Our decorating bench sets small glass stones by hand, which is slow and hard on the eyes. We want a benchtop Cartesian dispensing robot that takes stones one at a time from a tray and lays them in a nest.

1. Stones are 6.4 mm across and 4.6 mm high, pointed at the back, 0.15 g each. One filling holds at least 100. They go down level, in a row of four 7 mm apart, each within 0.2 mm.
2. The needle never presses a stone with more than 5 N, even if the head is sent to its lowest point over the nest.
3. Payloads: 2 g at the needle, 0.2 kg of tooling on the head, 0.5 kg on the tray.
4. Speeds: 20 mm/s in both level directions, 15 mm/s up and down.
5. Standard Luer slip needles, changed by hand.
6. The operator can trim the nest by hand, at least 5 mm in all in each level direction.
7. The tray lifts off with its stones in it and returns to the same place.
8. With power off, the head stays up, and all three axes can be moved by hand without tools.
9. Needle, tray and nest are in plain view from the front.
10. At most 230 mm wide, 360 deep and 340 high over all rigid parts at any position, and 5 kg. Our controller is a separate box.
11. That box supplies 24 V, at most 40 W, through one 15-pole D-sub connector. Its stop relay cuts the supply.
12. Dry indoor bench.
13. We need 20 a year, at a middle price. The maker is a small machine shop with one fitter. There is no money for moulds or dies.

## Design

**What the stones and the bench ask**

The stones weigh almost nothing, so payload doesn't size this machine. Reach, a gentle touch and a clear view do. A hundred stones at about 8 mm spacing need a tray of roughly 60 x 110 mm. The needle must cover all of it and the nest beside it. The largest forces come from a jam, when a motor pushes at full torque.

**The tray moves, the portal stands still**

A gantry travelling over a fixed tray would carry beam, head and two motors, about 1 kg. It would also need guides on both sides, and a second screw to stop it from racking. I move the tray front to back instead. Loaded, that is about 0.85 kg on one guide. The head then needs only X and Z, on a fixed portal. X runs 126 mm, Y 104 mm and Z 42 mm.

The needle can't move in Y over the nest, so the nest gets two stacked micrometer stages. One trims it onto the needle's line, the other trims it along the row. Each gives 6 mm in all, at 0.5 mm a turn.

**A frame that the fitter can adjust**

A solid 180 x 300 x 20 base plate weighs 2.9 kg, which takes the robot past 5 kg. A 10 mm plate is light enough, but fixes every unit where its holes are drilled. Three 60 x 20 slotted profiles, tied underneath by two bars, give a base of about 1.3 kg on which the Y drive and the nest's station can slide lengthwise into place.

Two 20 x 20 uprights, 160 long, carry a 20 x 40 beam. The height follows from the head: the needle tip hangs 94 mm below the middle of its holder. M5 bolts run into the profile cores, and brackets stiffen the corners.

**Driving the three axes**

A belt on a 40 mm pulley circumference moves 0.2 mm per full step, the whole placing allowance. Screws give 0.01 mm on all three axes.

*Y.* A 12 mm guide with two blocks 56 mm apart carries the saddle. The screw is a 6 x 2 ball screw. The motor is a flat NEMA 11, 9.4 mm long; one of the usual 32 mm would reach 23 mm past the deck's front, where the operator loads. Its running torque gives 2π x 0.007 x 0.9 / 0.002 = 20 N. Drag takes about 7 N, and bringing 0.85 kg to 20 mm/s in 0.05 s takes 0.3 N. An Oldham coupling keeps motor and screw from fighting over alignment. One 684 bearing fixes the screw. The other slides, with a wave washer pressed from 1.5 to 1 mm: 0.5 x 52 = 26 N of preload, which takes out the play.

*X.* A 9 mm guide lies on the beam's front, and the motor and screw hide behind the beam. A coupling and bearing post like those on Y would add 21 mm and push the motor 22 mm past the frame's side, so this NEMA 14 comes with its own 6 x 4 screw. It gives 28 N running, and 49 N at stall with the driver set to 70% current. A jam at the needle holder, 91 mm ahead of the screw, twists the guide block with 49 x 0.091 = 4.5 N m about the vertical. With the head at its lowest, the holder's lower end is also 63 mm below the screw, which adds 3.1 N m of tilt. The block is rated at 7.35 for either alone. Their sum is 7.6, over the rating, and a jam lower still, at the spindle, asks more. The X current must therefore be cut further before release, and a full stall down there is to be tested.

*Z.* A second 9 mm guide stands on a narrow column. A NEMA 8 on top turns a 3.5 x 2 lead screw behind the spindle, for 13 N running. The head itself weighs a little over 1 N. A tension spring carries it and holds the nut against one flank at the working heights.

**A needle that gives way**

A rigid needle would pass the full 26 N stall force of Z to the stone. So the spindle floats: ground to 5.97 mm, it slides in two 6 mm bronze bushes against a light spring. The needle lands with 0.8 N. The spring adds 0.18 N/mm, so after the full 17.3 mm it presses with 3.9 N. At the bottom of Z the needle would overrun a stone in the nest by 10.9 mm, or by 10.9 + 4.6 = 15.5 mm if it carries another. The rubber stop is 1 mm further, still within the float. This is why the station plate under the nest's stages is only 7 mm thick: one of 12 mm would lift the nest by 5 mm, and with a carried stone the float would fall 3.2 mm short.

The spindle ends in a Luer cone. An 18 gauge needle has a 0.84 mm bore; at 0.8 bar of suction it holds 0.08 x 0.55 = 0.044 N, or 4.5 g. A 0.5 mm bore would hold only 1.6 g.

**Tray and nest for pointed stones**

A laser-cut stainless sheet with staggered 4.5 mm holes lies on a laminate body. It offers 118 places, and neighbouring stones stay 1.6 mm apart. Two pins locate the tray. Its two screws are reached through holes in the sheet and stay captive below it, so the loaded tray comes off if the two places over them are left empty.

The nest has four cones with the stone's own angle, 5.8 mm at the mouth. They centre each stone and lay it level.

**Air, wiring and power**

A bought 14 W piston pump sits at the rear right on a sheet-steel box that holds the driver board. A small valve on the head vents the needle to release the stone. The two 4 mm air tubes hang in free loops; a clip behind the beam guides the one from the pump. The head's leads cross the beam on the nut arm and hang in a loop behind it, clamped at both ends. Y leads run under the base.

Each axis homes on a normally closed inductive switch, so a broken lead reads as "home" and not as "clear". The base draws an estimated 1.2 A at 24 V, about 30 W.

**Making twenty a year without tools**

Profiles are sawn, then milled, drilled or tapped where needed. Brackets, carriages and blocks are milled from 6061. Bushes, spindle and knob are turned. Flags, tray sheet, chassis and cover are laser-cut, and bent where needed. Guides, screws, motors, stages, valve and pump are bought.

**Building and servicing it**

Slot nuts go in first, then ties, feet, uprights and beam. The Y drive is built on the bench and lowered on; its bracket is tightened square to the guide, and the end block is pushed on until its bearing stands flush. The X nut has 0.45 mm of play round its screws and is clamped where the screw puts it. The holder, with bushes, spindle and spring, is also a bench assembly. Station, box, pump and leads come last. Every lead has its own plug, and the pump lifts off with the cover.

**Check against the brief**

1. Stones: 118 places, 116 of them to be filled, and a row of four at 7 mm, met. Placing within 0.2 mm is to be tested. Spindle play alone moves the tip by 0.03 / 34 x 94 = 0.08 mm each way; the cones help.
2. Force on a stone: at most 3.9 N by calculation, met for a single stone in the nest, with 6.4 mm of float left at the bottom of travel. The controller must never fill a well twice, but the force can't hang on that alone. If a carried stone is driven down onto another, the overrun is 10.9 + 4.6 = 15.5 mm, or 16.5 mm at the rubber stop, against 17.3 mm of float: too close to call met. Over a 12 mm station plate the float would run out, and up to 26 N would get through. The 0.8 mm left is to be checked with the rubber squeezed and the longest needle fitted; if they use it up, the float must be made longer.
3. Payloads: the needle's 2 g is met at 0.8 bar. The tray's 0.5 kg is within the Y thrust: 7.3 N needed of 20. With 0.2 kg of tooling the spring may no longer outpull the head at the working heights, so Z play is to be tested, and a stronger spring fitted if the nut floats.
4. Speeds: Y has the thrust, as above, and Z lifts head and tooling, about 3 N, with 13. The drag on X must still be worked out against what is left of its 28 N after the current is cut. All three are to be tested under load.
5. Luer slip needles: met; the spindle's 6% cone, 4 mm at its tip, takes the hub, which is pushed on and twisted off by hand.
6. Nest trim: 6 mm in all in each direction, met.
7. Tray removal: met, with one hex key, if the two places over its screws stay empty, which the operating instructions, still to be written, must say; 118 - 2 = 116 are left, still more than the hundred asked for. The two pins, with 0.05 mm of play, bring the tray back to its place.
8. Power off: the Z thread doesn't lock itself and only the spring and the motor's detent hold the head, so this is to be tested with tooling on. A grip moves X and Z, at an estimated 10 and 18 N. A knob moves the tray, but the full stroke takes 52 turns.
9. View: met; the X motor is behind the beam and the Z motor above the work.
10. Size: 200 wide with the grip at the right end, 319 deep over the knob, 300 high, met. Mass is estimated at 4.2 kg, to be weighed.
11. Supply: one D-sub, met; everything on the robot runs from the 24 V that the stop relay cuts. The estimated 30 W is to be measured, also as the pump starts.
12. Dry bench: met; the guide blocks are sealed and the bearings shielded.
13. Price: not costed, so still open; bought parts and shop hours must be priced before release. No moulds or dies are needed.

Three trade-offs remain. The axes run without encoders, so a lost step shows only at the next homing. Y travel reaches the outermost rows exactly, with nothing to spare; without those two rows, 116 - 6 = 110 places would be left. And the flat motor's case must be checked against its supplier's drawing before the housing is cut.

design.py (build123d, millimetres) builds the pieces and their assembly, and ends with product, the parts list, where each made piece names the folder of its shop programs. Its other words: bodies: what moves as one, the first standing still; joins: how the copies of a body hold; joints: a tree, each at 0 in the pose drawn; holds_by: the pair that keeps a setting, or hand, or load; stops: copies that meet at the end of a range; couples: gears, screws, belts and cables; springs: their two ends; cables: drawn only; order: each copy with the way it comes from, and how far; show: about six seconds of the product at work; carries: the load of its use; yearly: how many are made in a year; spec: the ratings, loads, sizes and flows of such a product; drives: what moves each axis; tools: tool points with their payload; unit: two parts of one bought reducer or screw. Part 1 of 4:

FILE: design.py
"""Benchtop Cartesian needle robot: a tray on Y, a carriage on X, a needle head on Z."""

import math
from functools import cache
from typing import NamedTuple

from build123d import *


RIGHT, LEFT, BACK, FRONT, UP, DOWN = (1, 0, 0), (-1, 0, 0), (0, 1, 0), (0, -1, 0), (0, 0, 1), (0, 0, -1)
ON_BASE = (Align.CENTER, Align.CENTER, Align.MIN)
UNDER_TOP = (Align.CENTER, Align.CENTER, Align.MAX)

# ---------------------------------------------------------------- holes and screws
PITCH = {2: 0.4, 2.5: 0.45, 3: 0.5, 4: 0.7, 5: 0.8}
CLEARANCE = {2: 2.4, 2.5: 2.9, 3: 3.4, 4: 4.5, 5: 5.5}
COUNTERBORE = {2: 4.2, 3: 6, 4: 8, 5: 9}
CAP, BUTTON, FLAT, SET = "ISO4762", "ISO7380", "ISO10642", "ISO4026"
HEAD_D = {CAP: {2: 3.8, 2.5: 4.5, 3: 5.5, 4: 7, 5: 8.5}, BUTTON: {2.5: 4.7, 3: 5.7, 4: 7.6, 5: 9.5}, FLAT: {3: 6.72, 4: 8.96}}
KEY = {CAP: {2: 1.5, 2.5: 2, 3: 2.5, 4: 3, 5: 4}, BUTTON: {2.5: 1.5, 3: 2, 4: 2.5, 5: 3}, FLAT: {3: 2, 4: 2.5}, SET: {2: 0.9, 3: 1.5}}
LEAD_IN = 0.3


class Holes(NamedTuple):
    """Like holes: their mouths, the way that their face looks, and their sizes."""

    at: list
    way: tuple
    d: float
    depth: float
    kind: str = "drill"  # drill, tap or ream
    blind: bool = False
    mouth: float = 0  # diameter of a counterbore or countersink
    sunk: float = 0  # depth of a counterbore

    @property
    def core(self):
        return round(self.d - PITCH[self.d], 2) if self.kind == "tap" else self.d

    @property
    def drilled(self):
        return self.depth + 3 * PITCH[self.d] if self.kind == "tap" and self.blind else self.depth


def clear(m, at, way, depth, sunk=0):
    return Holes(at, way, CLEARANCE[m], depth, mouth=COUNTERBORE[m] if sunk else 0, sunk=sunk)


def tapped(m, at, way, depth, blind=True):
    return Holes(at, way, m, depth, "tap", blind)


def square(a, b=None):
    """The corners of a centred rectangle."""
    return [(u * a / 2, v * (b or a) / 2) for u, v in ((-1, -1), (1, -1), (1, 1), (-1, 1))]


def row(count, pitch, middle=0):
    return [middle + pitch * (k - (count - 1) / 2) for k in range(count)]


# ---------------------------------------------------------------- frame
GRID = 20  # slotted profile, series 5: 6 slot, 4.2 core
SLOT_MOUTH, SLOT_LIP, SLOT_WIDE, SLOT_DEEP = 6, 2, 12, 6
PROFILE_WEB, PROFILE_R, PROFILE_FILLET, CORE_D = 1.5, 1, 0.4, 4.2
BASE_CELLS, BASE_L = 3, 300
BASE_W = BASE_CELLS * GRID
FOOT_D, FOOT_H, FOOT_IN = 16, 8, 8
DECK = FOOT_H + GRID
CAP_T, PEG_L, PEG_LEAD_IN = 3, 6, 1
PEG_D, PEG_RIB = CORE_D + 0.04, 1.2  # a cap's round middle peg locates it; the outer two are ribs that leave the cores' pitch free
PORTAL_X, PORTAL_Y, UPRIGHT_L = 80, 180, 160
BEAM_CELLS, BEAM_L = 2, 3 * BASE_W
BEAM_SECTION = Plane((0, 0, 0), x_dir=UP, z_dir=RIGHT)
BEAM_Z = DECK + UPRIGHT_L + GRID
BEAM_FRONT, BEAM_REAR = PORTAL_Y - GRID / 2, PORTAL_Y + GRID / 2
UPPER_SLOT, LOWER_SLOT = BEAM_Z + GRID / 2, BEAM_Z - GRID / 2
NUT_L, NUT_W, NUT_T, NUT_NECK, NUT_TAIL = 10, 10, 3.2, 1.5, 8
NUT_BALL_D, NUT_BALL_X = 2.5, 3.5  # a sprung ball keeps each slot nut where it is put
TIE_L, TIE_W, TIE_T, TIE_Y = 176, 20, 5, (32, 268)
LEAD_HOLE, LEFT_LEAD_Y, RIGHT_LEAD_Y = 9.1, 60, 219  # a motor's plug passes its liner beside another lead
LINER_WALL, LINER_PLAY = 0.5, 0.1
STRIP_X, STRIP_L, STRIP_T, STRIP_BARB = 13, 50, 0.7, 0.35
CLAMP_T = 3  # thickness under an 8 mm screw that goes into a slot nut
SPARE_X = 2  # a spare screw and nut wait in the beam's lower slot

LEFT_BOLT = clear(5, [(-GRID, PORTAL_Y, -GRID / 2)], DOWN, GRID, sunk=SLOT_DEEP)
RIGHT_BOLT = clear(5, [(GRID, PORTAL_Y, -GRID / 2)], DOWN, GRID, sunk=SLOT_DEEP)
LEFT_LEAD_WAY = Holes([(0, LEFT_LEAD_Y, -GRID / 2)], DOWN, LEAD_HOLE, GRID)
RIGHT_LEAD_WAY = Holes([(-GRID, RIGHT_LEAD_Y, -GRID / 2)], DOWN, LEAD_HOLE, GRID)
TIE_HOLES = Holes([(x + side * GRID, 0, -TIE_T) for x in row(3, BASE_W) for side in (-1, 1)], DOWN, CLEARANCE[4], TIE_T, mouth=HEAD_D[FLAT][4])
UPRIGHT_THREAD = 14
UPRIGHT_ENDS = [tapped(5, [(0, 0, 0)], DOWN, UPRIGHT_THREAD), tapped(5, [(0, 0, UPRIGHT_L)], UP, UPRIGHT_THREAD)]
BEAM_BOLTS = clear(5, [(x, 0, GRID) for x in (-PORTAL_X, PORTAL_X)], UP, 2 * GRID, sunk=SLOT_DEEP)
FOOT_HOLE = Holes([(0, 0, -CLAMP_T)], DOWN, CLEARANCE[4], CLAMP_T)


class Corner(NamedTuple):
    """A ribbed corner bracket: its legs along x and z, and the screw on each."""

    x: float
    z: float
    width: float
    wall: float
    rib: float
    tip: float
    screw_x: float
    screw_z: float

    @property
    def holes(self):
        return [clear(4, [(self.screw_x, 0, self.wall)], UP, self.wall), clear(4, [(self.wall, 0, self.screw_z)], RIGHT, self.wall)]


FOOT_BRACKET = Corner(x=24, z=28, width=14, wall=5, rib=2, tip=6, screw_x=16, screw_z=21)
GUSSET = Corner(x=20, z=20, width=18, wall=CLAMP_T, rib=2.5, tip=4.5, screw_x=12, screw_z=12)
GUSSET_EYE = Holes([(6.5, -GUSSET.width / 2, 6.5)], FRONT, 3, GUSSET.width)
POCKET_R = 3.5


# ---------------------------------------------------------------- guides, screws and motors
class Guide(NamedTuple):
    """A miniature profile guide, to the sizes of the MGN-C series."""

    rail_w: float
    rail_h: float
    pitch: float
    sunk: float
    height: float
    block_w: float
    block_l: float
    seal_l: float
    skirt: float
    across: float
    along: float
    thread: float

    def rail_holes(self, count):
        return clear(3, [(x, 0, self.rail_h) for x in row(count, self.pitch)], UP, self.rail_h, self.sunk)

    @property
    def block_holes(self):
        return tapped(3, [(x, y, self.height) for x, y in square(self.along, self.across)], UP, self.thread)

    @property
    def seal_holes(self):
        span = (self.rail_w + self.block_w) / 2
        return Holes([(self.seal_l, y, self.rail_h) for y in row(2, span)], RIGHT, SEAL_SCREW_D + HEAD_PLAY, SUNK_HEAD)


GUIDE_9 = Guide(rail_w=9, rail_h=6.5, pitch=20, sunk=3.5, height=10, block_w=20, block_l=19, seal_l=5, skirt=2, across=15, along=10, thread=3)
GUIDE_12 = Guide(rail_w=12, rail_h=8, pitch=25, sunk=4.5, height=13, block_w=27, block_l=21.7, seal_l=6.5, skirt=3, across=20, along=15, thread=3.5)
RACE_R, RACE_DOWN, BALL_PLAY, BLOCK_GAP = 0.8, 2, 0.02, 0.3
SEAL_SCREW_D, SUNK_HEAD, HEAD_PLAY, GREASE_HOLE = 3, 1, 0.2, 1.2
STOP_T, STOP_WALL, STOP_GRIP = 3, 2, 0.15
STOP_BUSH_D, STOP_BUSH_L, STOP_BUSH_BORE, STOP_BUSH_EDGE = 5.8, 4, 3.2, 0.2  # it raises a rail's last screw to a stop

BEARING_BORE, BEARING_D, BEARING_W = 4, 9, 4  # 684
BEARING_LAND, BEARING_SHIELD, BEARING_BALL = 5.6, 6, 1.3
# Each bearing has one tight ring; the other slides.
BEARING_SEAT, JOURNAL = BEARING_D - 0.01, BEARING_BORE + 0.005  # N7 and k5
SLIDING_SEAT, SLIDING_JOURNAL = BEARING_D + 0.01, BEARING_BORE - 0.005  # H7 and g5
BEARING_FLOAT = 0.5  # between the X screw's far bearing and its lip
WAVE_D, WAVE_BORE, WAVE_T, WAVE_FREE, WAVE_ROOM = 8.8, 7.2, 0.2, 1.5, 1  # 26 N in its room, 52 N/mm
BEARING_LIP, LIP_D, SHOULDER_D = 1, 7, 5.5
BALL_SCREW_D, X_LEAD, Y_LEAD = 6, 4, 2
BALL_NUT_D, BALL_NUT_L, BALL_FLANGE_D, BALL_FLANGE_W, BALL_FLANGE_T, BALL_PCD = 12, 16, 24, 15, 3.5, 18
NUT_SEAT_T = 8
BALL_NUT_HOLES = clear(3, [(x, 0, BALL_FLANGE_T) for x in row(2, BALL_PCD)], UP, BALL_FLANGE_T)
FIT, CLOSE_FIT = 0.04, 0.02


class Motor(NamedTuple):
    size: float
    length: float
    pattern: float
    screw: float
    thread: float
    pilot: float
    pilot_h: float

    @property
    def holes(self):
        return tapped(self.screw, [(x, y, 0) for x, y in square(self.pattern)], UP, self.thread)


NEMA_14 = Motor(size=35.2, length=20, pattern=26, screw=3, thread=4, pilot=22, pilot_h=2)
NEMA_8 = Motor(size=20, length=28, pattern=16, screw=2, thread=3, pilot=15, pilot_h=1.5)
MOTOR_SHAFT_IN = 15

SWITCH_L, SWITCH_W, SWITCH_H, SWITCH_TAIL, SWITCH_EYE, SWITCH_SCREW = 21.5, 8, 5.5, 3.5, 4.5, 9
SWITCH_GAP = 0.7
SWITCH_HOLE = clear(3, [(0, 0, SWITCH_TAIL)], UP, SWITCH_TAIL)
SHEET_T, FLAG_W, FLAG_H, FLAG_FOOT, FLAG_SCREWS = 1, 8, 18, 8, (10, 15)
FLAG_HOLES = clear(2, [(-SHEET_T, 0, z) for z in FLAG_SCREWS], LEFT, SHEET_T)

# ---------------------------------------------------------------- Y axis and tray
Y_X, Y_RISE = -2 * GRID, 17
Y_Z = DECK + Y_RISE
Y_RANGE = (-20, 84)
Y_RAIL_L, Y_RAIL_HOLES, Y_RAIL_START = 225, 9, 31
Y_MOTOR_Y, Y_END_Y = 9, 258
HOUSING_W, HOUSING_PATTERN, HOUSING_SCREW = 28, 23, 2.5  # NEMA 11
HOUSING_L, HOUSING_R, BOSS_D, BOSS_L, BOSS_CHAMFER = 9.5, 1.5, 18, 4, 0.8
# The Y motor is a flat NEMA 11 with its own case and bearings; the housing clamps its flange to the bracket's wall.
Y_MOTOR_L, Y_CASE_D, Y_FLANGE_T, Y_PILOT_D, Y_PILOT_H, Y_SHAFT_D, Y_SHAFT_FLAT = 9.4, 26, 1, 22, 1, 3, 0.4
CASE_ROOM_D, CASE_ROOM_L = Y_CASE_D + 0.3, Y_MOTOR_L - Y_FLANGE_T + 0.3
Y_NOTCH_W, Y_NOTCH_L = 3, 3.5  # the motor's lead leaves the housing on the left
Y_WALL_T, Y_FOOT_W, Y_FOOT_L, Y_FOOT_R, Y_FOOT_SCREW = 2, 50, 21, 2, 13
Y_RIB_W, Y_RIB_R, Y_RIB_ROOT, Y_RIB_LOW = 13, 6, 3.5, -11.5  # low under the coupling, it ends in a post for the screw's fixed bearing
Y_BEARING_AT = Y_FOOT_L - BEARING_W
Y_POST_AT = Y_BEARING_AT - BEARING_LIP
Y_FOOT_TOP = CLAMP_T - Y_RISE
Y_RIB_HALF = [(HOUSING_W / 2, -Y_RISE), (HOUSING_W / 2, Y_FOOT_TOP), (Y_RIB_W / 2, Y_FOOT_TOP, Y_RIB_ROOT), (Y_RIB_W / 2, Y_RIB_W / 2, Y_RIB_R)]
HOUSING_HOLES = tapped(HOUSING_SCREW, [(x, 0, z) for x, z in square(HOUSING_PATTERN)], BACK, HOUSING_L, blind=False)
HOUSING_SHAFT_WAY = Holes([(0, -CASE_ROOM_L, 0)], BACK, Y_SHAFT_D + 1, HOUSING_L + BOSS_L - CASE_ROOM_L)
Y_FLANGE_HOLES = clear(HOUSING_SCREW, [(x, y, 0) for x, y in square(HOUSING_PATTERN)], UP, Y_FLANGE_T)
Y_WALL_HOLES = clear(HOUSING_SCREW, [(x, Y_WALL_T, z) for x, z in square(HOUSING_PATTERN)], BACK, Y_WALL_T)
Y_POST_LIP = Holes([(0, Y_BEARING_AT, 0)], BACK, LIP_D, BEARING_LIP)
Y_FOOT_HOLES = clear(4, [(x, Y_FOOT_SCREW, Y_FOOT_TOP) for x in (-GRID, GRID)], UP, CLAMP_T)
LOCK_NUT_D, LOCK_NUT_L, LOCK_NOSE, LOCK_PITCH = 11, 2.5, 1.3, 0.5
LOCK_THREAD = (Y_BEARING_AT - LOCK_NOSE - LOCK_NUT_L, Y_BEARING_AT)
COUPLING_D, COUPLING_L, COUPLING_HUB, COUPLING_AT, COUPLING_SCREW, COUPLING_SET_L = 10, 10, 3, 7.5, 2, 4
COUPLING_GAP = COUPLING_L - 2 * COUPLING_HUB  # between the two shaft ends
COUPLING_SETS = tapped(COUPLING_SCREW, [(-COUPLING_D / 2, 0, z) for z in row(2, COUPLING_L - COUPLING_HUB)], LEFT, COUPLING_SET_L, blind=False)
ON_FLAT = Y_SHAFT_D / 2 - Y_SHAFT_FLAT  # from the axis to a set screw's tip
KNOB_D, KNOB_L, KNOB_BORE, KNOB_BORE_L, KNOB_EDGE, KNOB_GAP = 21, 8, Y_SHAFT_D, 6, 0.8, 2.5
KNOB_AT = -Y_FLANGE_T - HOUSING_L - BOSS_L - KNOB_GAP
KNOB_HOLE = Holes([(0, 0, 0)], DOWN, KNOB_BORE, KNOB_BORE_L, blind=True)
KNOB_SET = tapped(3, [(KNOB_D / 2, 0, 3.5)], RIGHT, KNOB_D / 2)
Y_END_W, Y_END_FOOT, TONGUE_H, TONGUE_PLAY = 13, 12, 1, 0.2
TONGUE_W, FAR_SEAT_L = SLOT_MOUTH - TONGUE_PLAY, BEARING_W + BEARING_FLOAT
Y_END_SEAT_L = BEARING_W + WAVE_ROOM  # the bearing stands flush when the wave washer behind it has its preload
Y_END_T = Y_END_SEAT_L + BEARING_LIP
Y_END_LIP = Holes([(0, Y_END_SEAT_L, 0)], FRONT, LIP_D, BEARING_LIP)
Y_END_HOLE = clear(4, [(0, Y_END_T + Y_END_FOOT / 2, Y_FOOT_TOP)], UP, CLAMP_T + TONGUE_H)

TRAY_X, TRAY_Y, TRAY_W, TRAY_L, TRAY_T, TRAY_R = -35, 90, 66, 114, 10, 2
COLUMN_PITCH, ROW_PITCH, TRAY_COLUMNS, TRAY_ROWS, WELL_D, WELL_DEEP = 7, 4, 4, 13, 4.5, 2
SADDLE_Y, SADDLE_W, SADDLE_L, SADDLE_R, Y_BLOCK_SPAN = 102, 44, 88, 2, 56
SADDLE_LOW, SADDLE_TOP = GUIDE_12.height - Y_RISE, 8
SADDLE_T = SADDLE_TOP - SADDLE_LOW
CHANNEL_W, CHANNEL_TOP, WINDOW_W, WINDOW_L, WINDOW_R = 8, 4, 27, 21, 2.5
EAR_T, EAR_SPAN, Y_NUT_W, Y_NUT_H, EAR_R = 5, 35, 25, 7.5, 1
Y_NUT_HALF = [(SADDLE_W / 2, SADDLE_LOW - EAR_T, EAR_R), (SADDLE_W / 2, SADDLE_LOW), (Y_NUT_W / 2, SADDLE_LOW), (Y_NUT_W / 2, Y_NUT_H, EAR_R)]
RAIL_WAY_W, RAIL_WAY_TOP, Y_FLAG_Y = GUIDE_12.rail_w + 2, GUIDE_12.rail_h + 1 - Y_RISE, 14


def well(column, line):
    return column * COLUMN_PITCH, line * ROW_PITCH


def on_saddle(x, y):
    """A point of the tray, seen from the saddle."""
    return x + TRAY_X - Y_X, y + TRAY_Y - SADDLE_Y


TRAY_GRID = [(c, r) for r in range(-TRAY_ROWS, TRAY_ROWS + 1) for c in range(-TRAY_COLUMNS, TRAY_COLUMNS + 1) if (c + r) % 2]
TRAY_CORNERS = [(c, r) for c, r in TRAY_GRID if abs(c) == TRAY_COLUMNS and abs(r) == TRAY_ROWS]
TRAY_NOTCHES = [(c, r) for r in (-TRAY_ROWS - 1, TRAY_ROWS + 1) for c in range(1 - TRAY_COLUMNS, TRAY_COLUMNS, 2)]
SIDE_NOTCHES = [(x, r * ROW_PITCH) for x in row(2, TRAY_W + 2) for r in range(1 - TRAY_ROWS, TRAY_ROWS, 2)]
TRAY_BOLTS, TRAY_PINS = [(-3, 12), (2, -3)], [(-3, -4), (2, 9)]
TRAY_BOLT_SUNK = 8  # the screws come free under the sheet, and stay in the tray when it is lifted off
WASHER_D, WASHER_BORE, WASHER_T = 7, 3.2, 0.5  # ISO 7089 M3
PIN_D, PIN_L, PIN_OUT = 3, 8, 3
TRAY_WELLS = Holes([(*well(*k), TRAY_T) for k in TRAY_GRID if k not in TRAY_CORNERS + TRAY_BOLTS], UP, WELL_D, WELL_DEEP, blind=True)
TRAY_SHEET_THREADS = tapped(3, [(*well(*k), TRAY_T) for k in TRAY_CORNERS], UP, TRAY_T, blind=False)
TRAY_BOLT_HOLES = clear(3, [(*well(*k), TRAY_T) for k in TRAY_BOLTS], UP, TRAY_T, sunk=TRAY_BOLT_SUNK)
TRAY_PIN_HOLES = Holes([(*well(*k), 0) for k in TRAY_PINS], DOWN, PIN_D + 0.05, PIN_OUT + 0.5, blind=True)
SHEET_WELLS = Holes([(*well(*k), SHEET_T) for k in TRAY_GRID + TRAY_NOTCHES if k not in TRAY_CORNERS], UP, WELL_D, SHEET_T)
SHEET_NOTCHES = Holes([(x, y, SHEET_T) for x, y in SIDE_NOTCHES], UP, WELL_D, SHEET_T)
SHEET_HOLES = clear(3, [(*well(*k), SHEET_T) for k in TRAY_CORNERS], UP, SHEET_T)
SADDLE_BLOCK_HOLES = clear(3, [(x, y + at, SADDLE_TOP) for at in row(2, Y_BLOCK_SPAN) for x, y in square(GUIDE_12.across, GUIDE_12.along)], UP, SADDLE_T, sunk=5)
SADDLE_EAR_HOLES = clear(3, [(x, 0, SADDLE_TOP) for x in row(2, EAR_SPAN)], UP, SADDLE_T, sunk=5)
SADDLE_TRAY_THREADS = tapped(3, [(*on_saddle(*well(*k)), SADDLE_TOP) for k in TRAY_BOLTS], UP, 7)
SADDLE_PIN_HOLES = Holes([(*on_saddle(*well(*k)), SADDLE_TOP) for k in TRAY_PINS], UP, PIN_D - 0.02, SADDLE_T, "ream")
Y_FLAG_Z = SWITCH_H + SWITCH_GAP - Y_RISE
SADDLE_FLAG_THREADS = tapped(2, [(-SADDLE_W / 2, Y_FLAG_Y, Y_FLAG_Z + z) for z in FLAG_SCREWS], LEFT, 4)
Y_NUT_THREADS = tapped(3, [(x, NUT_SEAT_T / 2, 0) for x in row(2, BALL_PCD)], BACK, NUT_SEAT_T, blind=False)
EAR_THREADS = tapped(3, [(x, 0, SADDLE_LOW) for x in row(2, EAR_SPAN)], UP, EAR_T, blind=False)

STONE_D, STONE_POINT, STONE_GIRDLE, STONE_CROWN, STONE_TABLE, STONE_FACETS = 6.4, 3, 0.3, 1.3, 3.6, 8
STONE_SINK = STONE_POINT * WELL_D / STONE_D
RED_STONES = [(c, r) for c, r in TRAY_GRID if 5 <= r <= 10] + [(-2, 11), (2, 11), (0, 11)]
CLEAR_STONES = [(c, r) for c, r in TRAY_GRID if 0 <= r <= 4] + [(0, -1), (-1, -2), (1, -2), (-4, -1), (-2, -1), (0, -3)]

# ---------------------------------------------------------------- X axis
NEEDLE_X, NEEDLE_Y = -14, 122
X_RANGE = (-51, 75)
X_RAIL_L, X_RAIL_HOLES = 175, 9
X_SCREW_OUT, X_MOTOR_X, X_END_X, X_NUT_X = 23, -71, 79, 10
X_SCREW_Y = BEAM_REAR + X_SCREW_OUT
X_WALL_T, X_WALL_HALF, X_CORNER_R, SCREW_GATE = 5, 18, 2, 7
X_FOOT_L, X_FOOT_TOP, X_FOOT_SCREWS, X_FOOT_Z = 30, 2, (12, 24), LOWER_SLOT - BEAM_Z  # the foot points away from the motor
X_WALL_HOLES = clear(NEMA_14.screw, [(X_WALL_T, y, z) for y, z in square(NEMA_14.pattern)], RIGHT, X_WALL_T)
X_FOOT_HOLES = clear(4, [(x, CLAMP_T - X_SCREW_OUT, X_FOOT_Z) for x in X_FOOT_SCREWS], BACK, CLAMP_T)
X_END_T, X_END_H, X_END_W = 8, 30, 30
TAIL_W, TAIL_SCREW, TAIL_R, SPACER_L, SPACER_STUD = 8, 24, 2, 18, 6
X_END_FACE = X_END_H - X_SCREW_OUT
X_END_HALF = [(X_END_W / 2, -X_SCREW_OUT, 1), (X_END_W / 2, X_END_FACE, 1), (TAIL_W / 2, X_END_FACE, TAIL_R), (TAIL_W / 2, TAIL_SCREW + TAIL_W / 2, 1)]
TAIL_THREAD = tapped(3, [(0, TAIL_SCREW, 0)], LEFT, X_END_T, blind=False)
SPACER_THREAD = tapped(3, [(0, 0, SPACER_L)], UP, SPACER_STUD)
X_END_LIP = Holes([(FAR_SEAT_L, 0, 0)], LEFT, LIP_D, X_END_T - FAR_SEAT_L)
X_END_HOLES = clear(4, [(X_END_T / 2, X_END_FACE, z) for z in row(2, GRID)], BACK, X_END_H)
COLUMN_W, COLUMN_T, COLUMN_LOW, COLUMN_TOP = 20, 6, -50, 50
LEDGE_T, LEDGE_OUT = 2, GUIDE_9.rail_h  # the head's lower stop
COLUMN_STEP, COLUMN_STEP_Z = 1.5, GUIDE_9.block_w / 2  # this shoulder lies on the X block's datum side and squares Z
COLUMN_Y, COLUMN_BACK = BEAM_FRONT - GUIDE_9.height - COLUMN_T, COLUMN_T + COLUMN_STEP
ARM_FRONT = COLUMN_Y + COLUMN_BACK - X_SCREW_Y
ARM_LOW, ARM_T, ARM_PAD_L, ARM_PAD_H, ARM_LEG_W, ARM_LEG_LOW, ARM_BEVEL, ARM_R = GRID + 1, 6, 10, 14, 25, -8, 9, 3.5
ARM_TOP, ARM_PAD_REAR, ARM_LEG = ARM_LOW + ARM_T, ARM_FRONT + ARM_PAD_L, ARM_LEG_W / 2
ARM_OUTLINE = [
    (ARM_FRONT, ARM_LOW), (-ARM_LEG, ARM_LOW, ARM_R), (-ARM_LEG, ARM_LEG_LOW, 2), (ARM_LEG, ARM_LEG_LOW, 2), (ARM_LEG, ARM_TOP - ARM_BEVEL),
    (ARM_LEG - ARM_BEVEL, ARM_TOP), (ARM_PAD_REAR, ARM_TOP, ARM_R), (ARM_PAD_REAR, ARM_LOW + ARM_PAD_H, 2), (ARM_FRONT, ARM_LOW + ARM_PAD_H),
]
ARM_PAD = [(ARM_FRONT, ARM_LOW), (ARM_PAD_REAR, ARM_LOW), *ARM_OUTLINE[-2:]]
ARM_SCREWS = [(x, ARM_LOW + z) for x in row(2, 12) for z in (4, 11)]
# The X nut floats 0.45 each way on its thin screws, and is clamped where the ball screw puts it.
X_NUT_ROOM, X_NUT_SCREW = BALL_NUT_D + 1, 2.5
X_FLAG_Y, X_FLAG_Z = SWITCH_H + SWITCH_GAP - X_SCREW_OUT, 12
ARM_NUT_THREADS = tapped(X_NUT_SCREW, [(0, y, 0) for y in row(2, BALL_PCD)], RIGHT, NUT_SEAT_T, blind=False)
ARM_FLAG_THREADS = tapped(2, [(0, X_FLAG_Y + y, X_FLAG_Z) for y in FLAG_SCREWS], RIGHT, 4)
ARM_PAD_THREADS = tapped(3, [(x - X_NUT_X, ARM_FRONT, z) for x, z in ARM_SCREWS], FRONT, 6.5)
ARM_CLIP_THREAD = tapped(3, [(-NUT_SEAT_T / 2, -17, ARM_TOP)], UP, ARM_T, blind=False)

# ---------------------------------------------------------------- Z axis and head
HEAD_Z, Z_RANGE = 199, (-40, 2)
Z_RAIL_L, Z_RAIL_HOLES, Z_BLOCK_Z = 95, 5, 29.5
Z_SCREW_X, Z_SCREW_Y, Z_SCREW_D, Z_LEAD, Z_SCREW_L = -4, 14.5, 3.5, 2, 101
Z_NUT_D, Z_NUT_L, Z_FLANGE_L, Z_FLANGE_T, Z_NUT_SPAN, Z_NUT_SCREW = 7, 9, 17, 3, 12, 2
Z_NUT_HOLES = clear(Z_NUT_SCREW, [(x, 0, Z_FLANGE_T) for x in row(2, Z_NUT_SPAN)], UP, Z_FLANGE_T)
Z_SWITCH_Z, TOP_POST_Z = -18, 37
COLUMN_RAIL_THREADS = tapped(3, [(0, 0, z) for z in row(Z_RAIL_HOLES, GUIDE_9.pitch)], FRONT, COLUMN_BACK, blind=False)
COLUMN_BLOCK_HOLES = clear(3, [(x, 0, z) for x, z in square(GUIDE_9.along, GUIDE_9.across)], FRONT, COLUMN_T, sunk=3.5)
COLUMN_ARM_HOLES = clear(3, [(x, 0, z - GRID / 2) for x, z in ARM_SCREWS], FRONT, COLUMN_BACK, sunk=3.2)
COLUMN_TOP_THREADS = tapped(3, [(x, COLUMN_T / 2, COLUMN_TOP) for x in row(2, 12)], UP, 7.5)
COLUMN_SIDE_THREADS = tapped(3, [(-COLUMN_W / 2, COLUMN_T / 2, z) for z in (Z_SWITCH_Z, TOP_POST_Z)], LEFT, 5.3)
Z_PLATE_W, Z_PLATE_L, Z_PLATE_T, Z_PLATE_R = 30, 48, 3.5, 2
Z_PLATE_FRONT = NEMA_8.size / 2 + 0.5  # the spindle's tube rises in front of it
Z_PLATE_COLUMN = COLUMN_Y + COLUMN_T / 2 - NEEDLE_Y - Z_SCREW_Y
Z_PLATE_MOTOR_HOLES = clear(NEMA_8.screw, [(x, y, 0) for x, y in square(NEMA_8.pattern)], DOWN, Z_PLATE_T)
Z_PLATE_HOLES = clear(3, [(x - Z_SCREW_X, Z_PLATE_COLUMN, Z_PLATE_T) for x, _, _ in COLUMN_TOP_THREADS.at], UP, Z_PLATE_T)
Z_PLATE_LEAD_WAY = Holes([(0, 30.5, Z_PLATE_T)], UP, LEAD_HOLE, Z_PLATE_T)

HOLDER_W, HOLDER_D, HOLDER_H, HOLDER_CHAMFER = 16, 18, 28, 0.5
HOLDER_REAR = HOLDER_D / 2 + 2  # its back lies in a channel of the carriage, which sets the needle plumb
BUSH_BORE, SPINDLE_PLAY = 6, 0.03
SPINDLE_D, SPINDLE_BORE, SPINDLE_LOW, SPINDLE_TOP = BUSH_BORE - SPINDLE_PLAY, 1.5, -34, 47
LUER_D, LUER_L, LUER_TAPER, LUER_GRIP = 4, 8, 0.06, 0.02  # ISO 80369-7 Luer slip
BARB_NECK, BARB_D, BARB_TIP, BARB_L, BARB_RIDGE = 2.7, 3.2, 2.4, 6, 0.5  # for 4 x 2.5 tube
BUSH_D, BUSH_L, BUSH_FLANGE_D, BUSH_FLANGE_T, BUSH_GRIP = 10, 5, 12, 3, 0.03
BUSH_SEAT, BUSH_END = BUSH_D + BUSH_GRIP, HOLDER_H / 2 - BUSH_L
BUSH_POCKET_D, BUSH_POCKET_L = 7.8, 5.5  # for the spring
# The spindle floats: a spring holds its clip on the lower bush, and the clip stops at the upper one.
# The needle lands with 0.8 N, and presses with 3.9 N at the end of the float.
E_CLIP_D, E_CLIP_GROOVE, E_CLIP_T, E_CLIP_GAP, E_CLIP_PLAY = 9, 4, 0.7, 3.3, 0.05  # DIN 6799
E_CLIP_TOP = E_CLIP_T - BUSH_END
FLOAT = BUSH_END - E_CLIP_TOP
FLOAT_SPRING_D, FLOAT_SPRING_WIRE, FLOAT_SPRING_COILS, FLOAT_SPRING_FREE = 7.4, 0.45, 6, 26
FLOAT_SPRING_L = FLOAT + BUSH_POCKET_L
HUB_D, HUB_L, HUB_GAP, CANNULA_D, CANNULA_BORE, CANNULA_L, CANNULA_IN = 6.6, 18, 1.5, 1.27, 0.84, 40.5, 6  # 18 gauge
CARRIAGE_FRONT, CARRIAGE_REAR = HOLDER_D / 2, COLUMN_Y - GUIDE_9.height - NEEDLE_Y
CARRIAGE_LEFT = -COLUMN_W / 2 - SWITCH_H - SWITCH_GAP
CARRIAGE_LOW, CARRIAGE_TOP, CARRIAGE_EAR, CARRIAGE_EAR_T = -16.5, HOLDER_H / 2, 20.5, 8
PLATE_W, PLATE_T, PLATE_TOP = 24, 3.5, Z_BLOCK_Z + GUIDE_9.block_l / 2
CARRIAGE_PLATE = [(CARRIAGE_LEFT, CARRIAGE_TOP), (PLATE_W / 2, CARRIAGE_TOP), (PLATE_W / 2, PLATE_TOP, 1), (-PLATE_W / 2, PLATE_TOP, 1)]
HOLDER_SCREWS = [(5.3, -6), (5.3, 2)]
VALVE_X, VALVE_W, VALVE_D, VALVE_H, VALVE_SCREWS = 15, 13, 12, 28, [(-2.5, -8), (3.5, 10.5)]
VALVE_PORTS, PORT_D, PORT_H, TUBE_D = [(-1, -9), (1, -3)], 5.6, 6, 4
VALVE_SEAM_Z, SEAM = 11, 0.4
VALVE_HOLES = clear(2, [(x, -VALVE_D, z) for x, z in VALVE_SCREWS], FRONT, VALVE_D)
GRIP_D, GRIP_L, GRIP_Z, GRIP_BORE, GRIP_EDGE, GRIP_SCREW, GRIP_NUT_T = 7, 20, -12.5, 4.2, 0.3, 4, 3.2
POST_D, POST_HEX, POST_NECK_D, POST_NECK_L, POST_HEAD, POST_STUD, LOW_POST = 5.5, 2.5, 3, 5, 1.5, 4.5, (18, 10)
SPRING_D, SPRING_WIRE, SPRING_COILS, SPRING_FREE = 4, 0.4, 80, 39.5
Z_FLAG_L, Z_FLAG_W, Z_FLAG_Y, Z_FLAG_Z, Z_FLAG_SCREWS = 29, 10, 10, -11.5, (2.5, 8.5)
Z_BLADE_W, Z_BLADE_H = 8, 20
Z_FLAG_HOLES = clear(2, [(-SHEET_T, y, 0) for y in Z_FLAG_SCREWS], LEFT, SHEET_T)
HOLDER_BORE = Holes([(0, 0, HOLDER_H / 2)], UP, BUSH_D, HOLDER_H, "ream")
HOLDER_THREADS = tapped(3, [(x, HOLDER_REAR, z) for x, z in HOLDER_SCREWS], BACK, 5.3)
CARRIAGE_BLOCK_HOLES = Holes([(x, CARRIAGE_REAR - PLATE_T, z + Z_BLOCK_Z) for x, z in square(GUIDE_9.across, GUIDE_9.along)], FRONT, CLEARANCE[3], PLATE_T, mouth=HEAD_D[FLAT][3])
CARRIAGE_HOLDER_HOLES = clear(3, [(x, CARRIAGE_REAR, z) for x, z in HOLDER_SCREWS], BACK, CARRIAGE_REAR - HOLDER_REAR, sunk=5.5)
CARRIAGE_VALVE_THREADS = tapped(2, [(VALVE_X + x, CARRIAGE_FRONT, z) for x, z in VALVE_SCREWS], FRONT, 5)
CARRIAGE_SCREW_WAY = Holes([(Z_SCREW_X, Z_SCREW_Y, CARRIAGE_TOP)], UP, Z_SCREW_D + 1, CARRIAGE_TOP - CARRIAGE_LOW)
CARRIAGE_NUT_THREADS = tapped(Z_NUT_SCREW, [(x, Z_SCREW_Y, CARRIAGE_TOP) for x in row(2, Z_NUT_SPAN, Z_SCREW_X)], UP, 6)
CARRIAGE_GRIP_THREAD = tapped(GRIP_SCREW, [(CARRIAGE_EAR, CARRIAGE_FRONT + CARRIAGE_EAR_T / 2, GRIP_Z)], RIGHT, 8.5)
CARRIAGE_POST_THREAD = tapped(3, [(CARRIAGE_LEFT, *LOW_POST)], LEFT, 5.5)
CARRIAGE_FLAG_THREADS = tapped(2, [(CARRIAGE_LEFT, Z_FLAG_Y + y, Z_FLAG_Z) for y in Z_FLAG_SCREWS], LEFT, 4)

# ---------------------------------------------------------------- work station
STATION_X, STATION_Y, STATION_W, STATION_L, STATION_T, STATION_R, STATION_SPAN = 2 * GRID, 120, 52, 50, 7, 1, 38  # thin, so that the needle's float also covers a stone set on another
STAGE_X, STAGE_W, STAGE_H, STAGE_BASE_H, STAGE_GAP, STAGE_SPAN = 2, 30, 15, 7, 0.3, 20
STAGE_TRAVEL, STAGE_SET, MICROMETER_PITCH = 3, 2, 0.5
DOVETAIL_ROOT, DOVETAIL_TOP, DOVETAIL_H = 8, 12, 4
MICROMETER_Y, MICROMETER_Z, MICROMETER_SPINDLE, SLEEVE_D, THIMBLE_D, KNURL_D, ANVIL_X = -21, 8.5, 4, 6.5, 8, 10, -5
NEST_W, NEST_L, NEST_T, NEST_R = 31, 33, 9, 1
NEST_ROW = [(x, NEEDLE_Y - STATION_Y, NEST_T) for x in row(4, COLUMN_PITCH)]  # the wells lie on the needle's line
NEST_CLEAR, NEST_RED, NEST_NEXT = NEST_ROW[:2], NEST_ROW[2:3], NEST_ROW[3]
STAGE_BOLTS = [(s * STAGE_SPAN / 2, s * STAGE_SPAN / 2) for s in (-1, 1)]
STAGE_HOLES = clear(2, [(x, y, STAGE_BASE_H) for x, y in STAGE_BOLTS], UP, STAGE_BASE_H, sunk=2.5)
STAGE_THREADS = tapped(2, [(x, -y, STAGE_H) for x, y in STAGE_BOLTS], UP, 5)
STEM_HOLES = clear(2, [(x, MICROMETER_Y - 5.5, 3.5) for x in row(2, 4.6, 3.5)], FRONT, 11.5, sunk=3.5)
STEM_THREADS = tapped(2, [(x, -STAGE_W / 2, z) for x, _, z in STEM_HOLES.at], FRONT, 5)
ANVIL_HOLE = clear(2, [(ANVIL_X - 2.6, MICROMETER_Y - 4, 11.3)], FRONT, 10, sunk=2.6)
GIB_SCREW_D = 3.8
GIB_HOLE = Holes([(11.5, -STAGE_W / 2, 11.3)], FRONT, GIB_SCREW_D, SUNK_HEAD)
ANVIL_THREAD = tapped(2, [(x, -STAGE_W / 2, z) for x, _, z in ANVIL_HOLE.at], FRONT, 4, blind=False)
STATION_HOLES = clear(4, [(x, y, STATION_T) for x, y in square(2 * GRID, STATION_SPAN)], UP, STATION_T, sunk=STATION_T - CLAMP_T)
STATION_THREADS = tapped(2, [(STAGE_X + x, -y, STATION_T) for x, y in STAGE_BOLTS], UP, 4)
NEST_HOLES = clear(2, [(x, -y, NEST_T) for x, y in STAGE_BOLTS], UP, NEST_T, sunk=2.5)
NEST_WAYS = Holes([(x, y, NEST_T) for x, y in STAGE_BOLTS], UP, COUNTERBORE[2], NEST_T)  # a key reaches the stage's screws through these
NEST_MOUTH = 5.8  # each well is a cone of the stone's own angle, which lays the stone level
NEST_SINK = STONE_POINT * NEST_MOUTH / STONE_D
NEST_WELLS = Holes(NEST_ROW, UP, 2, 3.5, blind=True)

# ---------------------------------------------------------------- pump, its stand and the driver board
PUMP_X, PUMP_Y, PUMP_W, PUMP_L, PUMP_FLANGE, PUMP_COVER, PUMP_BOLTS = 51, 206, 60, 67, 8, 4, 51
PUMP_BOLT_D, PUMP_BOLT_H = 6, 2.4
PUMP_LIFT = 2  # nylon spacers keep the pump's heat off the driver box
NIPPLE_D, NIPPLE_L, ELBOW_OUT, ELBOW_H, OUTLET_Y = 8, 4, 12, 26, 16
STAND_Y, STAND_W, STAND_L, STAND_H, STAND_T, STAND_SKIRT = 253, 68, 90, 24, 1.5, 1
CHASSIS_W, WALL_W, WALL_BEVEL, TAB_L, TAB_H = STAND_W - 2 * STAND_T - 0.4, 64, 2, 64, 16
TAB_GAP = 38  # between the two tabs of a side, behind the cover's vents
RELIEF_L, RELIEF_W, RELIEF_SPAN = 9, 1.5, CHASSIS_W
RELIEFS = [(x, y) for x in row(2, RELIEF_SPAN) for y in row(2, TAB_L + RELIEF_W) + row(2, TAB_GAP - RELIEF_W)]
COVER_SCREW_SPAN, COVER_SCREW_Z, COVER_HOLE = 50, 11, 4
CLINCH_HOLE, CLINCH_SHANK, CLINCH_D, CLINCH_T = 4.2, 0.9, 6.3, 1.5  # self-clinching nut M3
VENT_W, VENT_H, VENT_PITCH, VENTS = 2.5, 10, 6, 6
TOP_VENTS = [(x, y) for x in row(2, 38) for y in row(4, VENT_PITCH, 31)]  # the warm air leaves behind the pump
BOARD_W, BOARD_L, BOARD_T, BOARD_R, STANDOFF_D, STANDOFF_H = 57, 63, 1.6, 1.5, 4.2, 6
DSUB_FLANGE = 0.4  # it stands past the board's edge and lies on the rear wall
BOARD_Y = STAND_L / 2 - STAND_T - DSUB_FLANGE - BOARD_L / 2
BOARD_HOLES = Holes([(x, y, BOARD_T) for x in row(2, 48.5) for y in (-18.5, 21)], UP, 3.7, BOARD_T)  # wide, for the scatter of the wall's bend
DSUB_W, DSUB_H, DSUB_DEEP, DSUB_SCREWS, DSUB_CUT, DSUB_CUT_R = 39.2, 12.5, 12.3, 33.3, (27.5, 12.2), 2  # DA-15
DSUB_PEGS = Holes([(x, BOARD_L / 2 - 9.1, BOARD_T) for x in row(2, DSUB_SCREWS)], UP, 3.2, BOARD_T)
DSUB_Z = STANDOFF_H + BOARD_T + DSUB_H / 2


class Series(NamedTuple):
    """A family of keyed wire-to-board connectors; the plug stands out of its header."""

    pitch: float
    end: float
    deep: float
    high: float
    plug: float


PH, PICOBLADE = Series(pitch=2, end=3.9, deep=7.6, high=4.8, plug=2), Series(pitch=1.25, end=3, deep=5.5, high=3.5, plug=1.5)  # JST and Molex
# Each lead has a plug of its own (Y, X and Head are the motors'): its place along the board's front edge and its poles
SOCKETS = {"Y home": (-23.5, 3), "Y": (-15.5, 4), "X home": (-7, 3), "X": (1, 4), "Z home": (9.5, 3), "Head": (17.5, 4), "Valve": (24.5, 2)}
PUMP_SOCKET = (0, 15)
GROMMET_AT, GROMMET_HOLE, GROMMET_D, GROMMET_BORE = (19, 13), 12, 15, 10
PUMP_FEET = [(x, y + 30) for x, y in square(40, 36)]
PUMP_THREADS = tapped(3, [(x, y, -PUMP_W / 2) for x, y in PUMP_FEET], DOWN, 6)
COVER_PUMP_HOLES = clear(3, [(x, y + PUMP_Y - STAND_Y, STAND_H - STAND_T) for x, y in PUMP_FEET], DOWN, STAND_T)
COVER_LEAD_WAY = Holes([(PUMP_SOCKET[0], PUMP_SOCKET[1] + BOARD_Y, STAND_H)], UP, GROMMET_HOLE, STAND_T)
COVER_HOLES = [Holes([(way[0] * STAND_W / 2, y, COVER_SCREW_Z) for y in row(2, COVER_SCREW_SPAN)], way, COVER_HOLE, STAND_T) for way in (LEFT, RIGHT)]
TAB_HOLES = [Holes([(way[0] * CHASSIS_W / 2, y, COVER_SCREW_Z) for y in row(2, COVER_SCREW_SPAN)], way, CLINCH_HOLE, STAND_T) for way in (LEFT, RIGHT)]
CHASSIS_FRONT_SCREW, CHASSIS_REAR_SCREWS = -32, 24  # the rear heads lie under a strip of the board that has no pins
CHASSIS_HOLES = clear(4, [(slot * GRID - PUMP_X, y, STAND_T) for slot, y in ((3, CHASSIS_FRONT_SCREW), (2, CHASSIS_REAR_SCREWS), (3, CHASSIS_REAR_SCREWS))], UP, STAND_T)
CHASSIS_LEAD_WAY = Holes([(2 * GRID - PUMP_X, RIGHT_LEAD_Y - STAND_Y, STAND_T)], UP, 10, STAND_T)
STANDOFF_HOLES = Holes([(x, y + BOARD_Y, STAND_T) for x, y, _ in BOARD_HOLES.at], UP, STANDOFF_D, STAND_T)
GROMMET_SEAT = Holes([(GROMMET_AT[0], -STAND_L / 2, GROMMET_AT[1])], FRONT, GROMMET_HOLE, STAND_T)
JACK_HOLES = clear(3, [(x, STAND_L / 2, DSUB_Z) for x in row(2, DSUB_SCREWS)], BACK, STAND_T)
DSUB_THREADS = tapped(3, [(x, 0, DSUB_H / 2) for x in row(2, DSUB_SCREWS)], BACK, 5)


class Clip(NamedTuple):
    """A P-clip: the bore of its loop, the loop's outside, and how far that lies from the screw."""

    bore: float
    d: float
    reach: float

    @property
    def eye(self):
        return self.reach, 0, self.d / 2


LARGE_CLIP, SMALL_CLIP = Clip(bore=5.3, d=7.3, reach=7.5), Clip(bore=4.6, d=6.4, reach=6.5)
LOOP_CLIP = Clip(bore=4, d=6, reach=7.5)  # it squeezes the head's leads at one end of their loop, as the large clips do at the other
CLIP_W, UPRIGHT_CLIP_Z, DECK_CLIP_Y = 7, (80, 160), 133
CLIP_HOLE = clear(3, [(0, 0, CLAMP_T)], UP, CLAMP_T)


# ================================================================ features that many pieces share
def drill(*patterns):
    """Cuts patterns of holes in the piece that is being built."""
    for holes in patterns:
        with Locations(*[Plane(at, z_dir=holes.way) for at in holes.at]):
            Cylinder(holes.d / 2, holes.depth, align=UNDER_TOP, mode=Mode.SUBTRACT)
            if holes.drilled > holes.depth:
                Cylinder(holes.core / 2, holes.drilled, align=UNDER_TOP, mode=Mode.SUBTRACT)
            if holes.sunk:
                Cylinder(holes.mouth / 2, holes.sunk, align=UNDER_TOP, mode=Mode.SUBTRACT)
            elif holes.mouth:
                Cone(holes.d / 2, holes.mouth / 2, (holes.mouth - holes.d) / 2, align=UNDER_TOP, mode=Mode.SUBTRACT)


def seat(at, way, d, depth):
    """Cuts a round seat with its lead-in."""
    with Locations(Plane(at, z_dir=way)):
        Cylinder(d / 2, depth, align=UNDER_TOP, mode=Mode.SUBTRACT)
        Cone(d / 2, d / 2 + LEAD_IN, LEAD_IN, align=UNDER_TOP, mode=Mode.SUBTRACT)


def slab(x, y, z, mode=Mode.ADD):
    """Adds or cuts a box between two limits on each axis."""
    with Locations((min(x), min(y), min(z))):
        Box(*(abs(b - a) for a, b in (x, y, z)), align=Align.MIN, mode=mode)


def outline(points, plane=Plane.XZ):
    """A closed sketch through points; a third number rounds that corner."""
    with BuildSketch(plane) as sketch:
        with BuildLine():
            Polyline(*[p[:2] for p in points], close=True)
        make_face()
        for x, y, *radius in points:
            if radius:
                fillet(sketch.vertices().sort_by_distance((x, y, 0))[0], radius[0])
    return sketch.sketch


def mirrored(half):
    """A half outline, and its image across the second axis."""
    return half + [(-x, *rest) for x, *rest in reversed(half)]


def across_y(y):
    return Plane.XZ.offset(-y)


def across_x(x):
    return Plane.YZ.offset(x)

# ================================================================ frame
def profile_section(cells, plane):
    mouth, wide, flank = SLOT_MOUTH / 2, SLOT_WIDE / 2, SLOT_DEEP - (SLOT_WIDE - SLOT_MOUTH) / 2
    t_slot = outline(mirrored([(mouth, 1), (mouth, -SLOT_LIP), (wide, -SLOT_LIP), (wide, -flank), (mouth, -SLOT_DEEP)]), Plane.XY)
    neck, belly = GRID / 2 - wide - PROFILE_WEB, SLOT_DEEP
    hollow = [(neck, GRID / 2 - SLOT_LIP), (neck, neck + belly - 2), (belly, neck + 0.5)]
    hollow += [(x, -y) for x, y in reversed(hollow)]
    slots = [Location((x, side * GRID / 2), 90 - 90 * side) for x in row(cells, GRID) for side in (-1, 1)]
    slots += [Location((side * cells * GRID / 2, 0), -90 * side) for side in (-1, 1)]
    with BuildSketch(plane) as section:
        Rectangle(cells * GRID, GRID)
        corners = section.vertices()
        with Locations(*slots):
            add(t_slot, mode=Mode.SUBTRACT)
        if cells > 1:
            with GridLocations(GRID, 0, cells - 1, 1):
                add(outline(mirrored(hollow), Plane.XY), mode=Mode.SUBTRACT)
        outer = [tuple(v) for v in corners]
        fillet([v for v in section.vertices() if tuple(v) not in outer], PROFILE_FILLET)
        fillet([v for v in section.vertices() if tuple(v) in outer], PROFILE_R)
        with GridLocations(GRID, 0, cells, 1):
            Circle(CORE_D / 2, mode=Mode.SUBTRACT)
    return section.sketch


def base_profile(*holes):
    with BuildPart() as profile:
        extrude(profile_section(BASE_CELLS, Plane.XZ), BASE_L, dir=BACK)
        drill(*holes)
    return profile.part


def make_left_base_profile():
    return base_profile(LEFT_BOLT, LEFT_LEAD_WAY)


def make_middle_base_profile():
    return base_profile()


def make_right_base_profile():
    return base_profile(RIGHT_BOLT, RIGHT_LEAD_WAY)


def make_upright():
    with BuildPart() as upright:
        extrude(profile_section(1, Plane.XY), UPRIGHT_L, dir=UP)
        drill(*UPRIGHT_ENDS)
    return upright.part


def make_beam():
    with BuildPart() as beam:
        extrude(profile_section(BEAM_CELLS, BEAM_SECTION), BEAM_L / 2, both=True)
        drill(BEAM_BOLTS)
    return beam.part


def make_tie_bar():
    with BuildPart() as tie:
        Box(TIE_L, TIE_W, TIE_T, align=UNDER_TOP)
        drill(TIE_HOLES)
    return tie.part


def corner_pocket(size, plane):
    """The floor of the pocket over a leg; it runs out past the leg's end."""
    half, end = size.width / 2 - size.rib, max(size.x, size.z) + 2 * POCKET_R
    return outline([(size.wall, half, POCKET_R), (size.wall, -half, POCKET_R), (end, -half), (end, half)], plane.offset(size.wall))


def corner_bracket(size, *holes):
    mitre = Plane((0, 0, 0), z_dir=(1, 0, -1))
    with BuildPart() as bracket:
        extrude(outline([(0, 0), (size.x, 0), (size.x, size.tip), (size.tip, size.z), (0, size.z)]), size.width / 2, both=True)
        with BuildPart(mode=Mode.SUBTRACT):  # the pockets over the two legs meet in a mitre
            extrude(corner_pocket(size, Plane.XY), 2 * size.z, dir=UP)
            split(bisect_by=mitre)
            mirror(about=mitre)
        drill(*size.holes, *holes)
    return bracket.part


def make_foot_bracket():
    return corner_bracket(FOOT_BRACKET)


def make_gusset():
    return corner_bracket(GUSSET, GUSSET_EYE)


def make_end_cap():
    with BuildPart() as cap:
        with BuildSketch():
            RectangleRounded(BASE_W, GRID, PROFILE_R)
        extrude(amount=CAP_T)
        chamfer(cap.faces().sort_by(Axis.Z)[-1].edges(), 0.4)
        with GridLocations(GRID, 0, BASE_CELLS, 1):
            Cylinder(PEG_D / 2, PEG_L, align=UNDER_TOP)
        chamfer(cap.edges().group_by(Axis.Z)[0], PEG_LEAD_IN)
        with GridLocations(2 * GRID, 0, 2, 1), GridLocations(PEG_RIB + PEG_D, 0, 2, 1):
            Box(PEG_D, PEG_D, PEG_L, align=UNDER_TOP, mode=Mode.SUBTRACT)
    return cap.part


def make_foot():
    hole, recess = FOOT_HOLE.d / 2, COUNTERBORE[4] / 2 + 0.2
    with BuildPart() as foot:
        revolve(outline([(hole, 0), (FOOT_D / 2, 0), (FOOT_D / 2 - 0.5, -FOOT_H, 1.5), (recess, -FOOT_H), (recess, -CLAMP_T), (hole, -CLAMP_T)]), Axis.Z)
    return foot.part


@cache
def make_slot_cover():
    """Its origin lies on the face of the profile; its barbs catch behind the slot's lips."""
    side, tip = SLOT_MOUTH / 2 - 0.05, -SLOT_LIP - 1.5
    half = [(side, 0), (side, -SLOT_LIP), (SLOT_MOUTH / 2 + STRIP_BARB, -SLOT_LIP), (side - 0.3, tip), (side - STRIP_T, tip), (side - STRIP_T, -STRIP_T)]
    with BuildPart() as strip:
        extrude(outline(mirrored(half), Plane.YZ), STRIP_L / 2, both=True)
    return strip.part


def slot_nut_thread(m, along=(0,)):
    return tapped(m, [(x, 0, NUT_NECK - SLOT_LIP) for x in along], UP, NUT_NECK + NUT_T, blind=False)


def slot_nut_section(x):
    neck, wide, low = SLOT_MOUTH / 2 - 0.1, NUT_W / 2, -SLOT_LIP - NUT_T
    half = [(neck, NUT_NECK - SLOT_LIP), (neck, -SLOT_LIP), (wide, -SLOT_LIP), (wide, low + NUT_T / 2), (wide - NUT_T / 2, low)]
    return outline(mirrored(half), across_x(x))


@cache
def make_slot_nut(m, tail=0):
    """Its origin lies on the face of the profile; the slot runs along x. Its ball bears on the slot's floor."""
    with BuildPart() as nut:
        extrude(slot_nut_section(-NUT_L / 2), NUT_L + tail, dir=RIGHT)
        with Locations((NUT_BALL_X, 0, NUT_BALL_D / 2 - SLOT_DEEP)):
            Sphere(NUT_BALL_D / 2)
        drill(slot_nut_thread(m))
    return nut.part


def make_nut_strip(guide, count):
    """One nut for all the screws of a rail."""
    with BuildPart() as strip:
        extrude(slot_nut_section(0), (guide.pitch * (count - 1) + NUT_L) / 2, both=True)
        drill(slot_nut_thread(3, row(count, guide.pitch)))
    return strip.part


# ================================================================ bought motion parts
def rail_section(guide, grow, race, plane):
    """The rail seen from its end, grown at the sides and top, with its two races."""
    with BuildSketch(plane) as section:
        Rectangle(guide.rail_w + 2 * grow, guide.rail_h + max(grow, 0), align=(Align.CENTER, Align.MIN))
        with Locations(*[(y, guide.rail_h - RACE_DOWN) for y in row(2, guide.rail_w)]):
            Circle(race, mode=Mode.SUBTRACT)
    return section.sketch


def make_rail(guide, length, count):
    with BuildPart() as rail:
        extrude(rail_section(guide, 0, RACE_R, Plane.YZ), length / 2, both=True)
        drill(guide.rail_holes(count))
    return rail.part


@cache
def make_block(guide):
    with BuildPart() as block:
        slab(row(2, guide.block_l), row(2, guide.block_w), (guide.skirt, guide.height))
        chamfer(block.edges().filter_by(Axis.X), 0.4)
        extrude(rail_section(guide, BLOCK_GAP, RACE_R - BALL_PLAY, Plane.YZ), guide.block_l, both=True, mode=Mode.SUBTRACT)
        drill(guide.block_holes)
    return block.part


@cache
def make_block_seal(guide):
    with BuildPart() as seal:
        slab((0, guide.seal_l), row(2, guide.block_w - 0.4), (guide.skirt, guide.height - 0.3))
        chamfer(seal.edges().filter_by(Axis.X), 0.6)
        extrude(rail_section(guide, BLOCK_GAP, RACE_R - BLOCK_GAP, Plane.YZ), guide.seal_l, dir=RIGHT, mode=Mode.SUBTRACT)
        drill(guide.seal_holes, Holes([(guide.seal_l, 0, (guide.rail_h + guide.height) / 2)], RIGHT, GREASE_HOLE, guide.seal_l / 2))
    return seal.part


def rail_stop(guide):
    with BuildPart() as stop:
        slab(row(2, guide.rail_w + 2 * STOP_WALL), (1, guide.rail_h + STOP_WALL), (0, STOP_T))
        fillet(stop.edges().filter_by(Axis.Z).group_by(Axis.Y)[-1], 1)
        extrude(rail_section(guide, -STOP_GRIP, RACE_R, Plane.XY), STOP_T, dir=UP, mode=Mode.SUBTRACT)
    return stop.part


def make_small_rail_stop():
    return rail_stop(GUIDE_9)


def make_large_rail_stop():
    return rail_stop(GUIDE_12)


def make_stop_bush():
    with BuildPart() as bush:
        Cylinder(STOP_BUSH_D / 2, STOP_BUSH_L, align=ON_BASE)
        chamfer(bush.edges().filter_by(GeomType.CIRCLE), STOP_BUSH_EDGE)
        Hole(STOP_BUSH_BORE / 2)
    return bush.part


def bearing_ring(inside, outside, ball, mode):
    with BuildPart() as ring:
        Cylinder(outside / 2, BEARING_W, align=ON_BASE)
        Hole(inside / 2)
        with Locations((0, 0, BEARING_W / 2)):
            Torus((BEARING_BORE + BEARING_D) / 4, ball / 2, mode=mode)
    return ring.part


def make_inner_ring():
    return bearing_ring(BEARING_BORE, BEARING_LAND, BEARING_BALL + BALL_PLAY, Mode.SUBTRACT)


def make_outer_ring():
    return bearing_ring(BEARING_SHIELD, BEARING_D, BEARING_BALL, Mode.ADD)


def make_wave_washer():
    """At its free height, about the middle of its room."""
    reach, rise = WAVE_D / 2, (WAVE_FREE - WAVE_T) / 2
    wave = [(y, -rise * math.cos(math.pi * y / reach)) for y in row(11, reach / 4)]
    with BuildPart() as washer:
        with BuildSketch(Plane.YZ):
            with BuildLine():
                upper, lower = (Spline([(y, z + side * WAVE_T / 2) for y, z in wave]) for side in (1, -1))
                for end in (0, 1):
                    Line(upper @ end, lower @ end)
            make_face()
        extrude(amount=WAVE_D, both=True)
        Cylinder(reach, 2 * WAVE_FREE, mode=Mode.INTERSECT)
        Cylinder(WAVE_BORE / 2, 2 * WAVE_FREE, mode=Mode.SUBTRACT)
    return washer.part


def shaft_steps(start, steps):
    """The half outline of a shaft from (diameter, end) steps."""
    points = [(0, start)]
    for d, end in steps:
        points += [(d / 2, points[-1][1]), (d / 2, end)]
    return outline(points + [(0, points[-1][1])])


@cache
def make_ball_nut():
    with BuildPart() as nut:
        with BuildSketch():
            Circle(BALL_FLANGE_D / 2)
            Rectangle(BALL_FLANGE_D + 1, BALL_FLANGE_W, mode=Mode.INTERSECT)
        extrude(amount=BALL_FLANGE_T)
        Cylinder((BALL_NUT_D - FIT) / 2, BALL_NUT_L - BALL_FLANGE_T, align=UNDER_TOP)
        chamfer(nut.edges().group_by(Axis.Z)[0], LEAD_IN)
        Hole(BALL_SCREW_D / 2 + BALL_PLAY)
        drill(BALL_NUT_HOLES)
    return nut.part
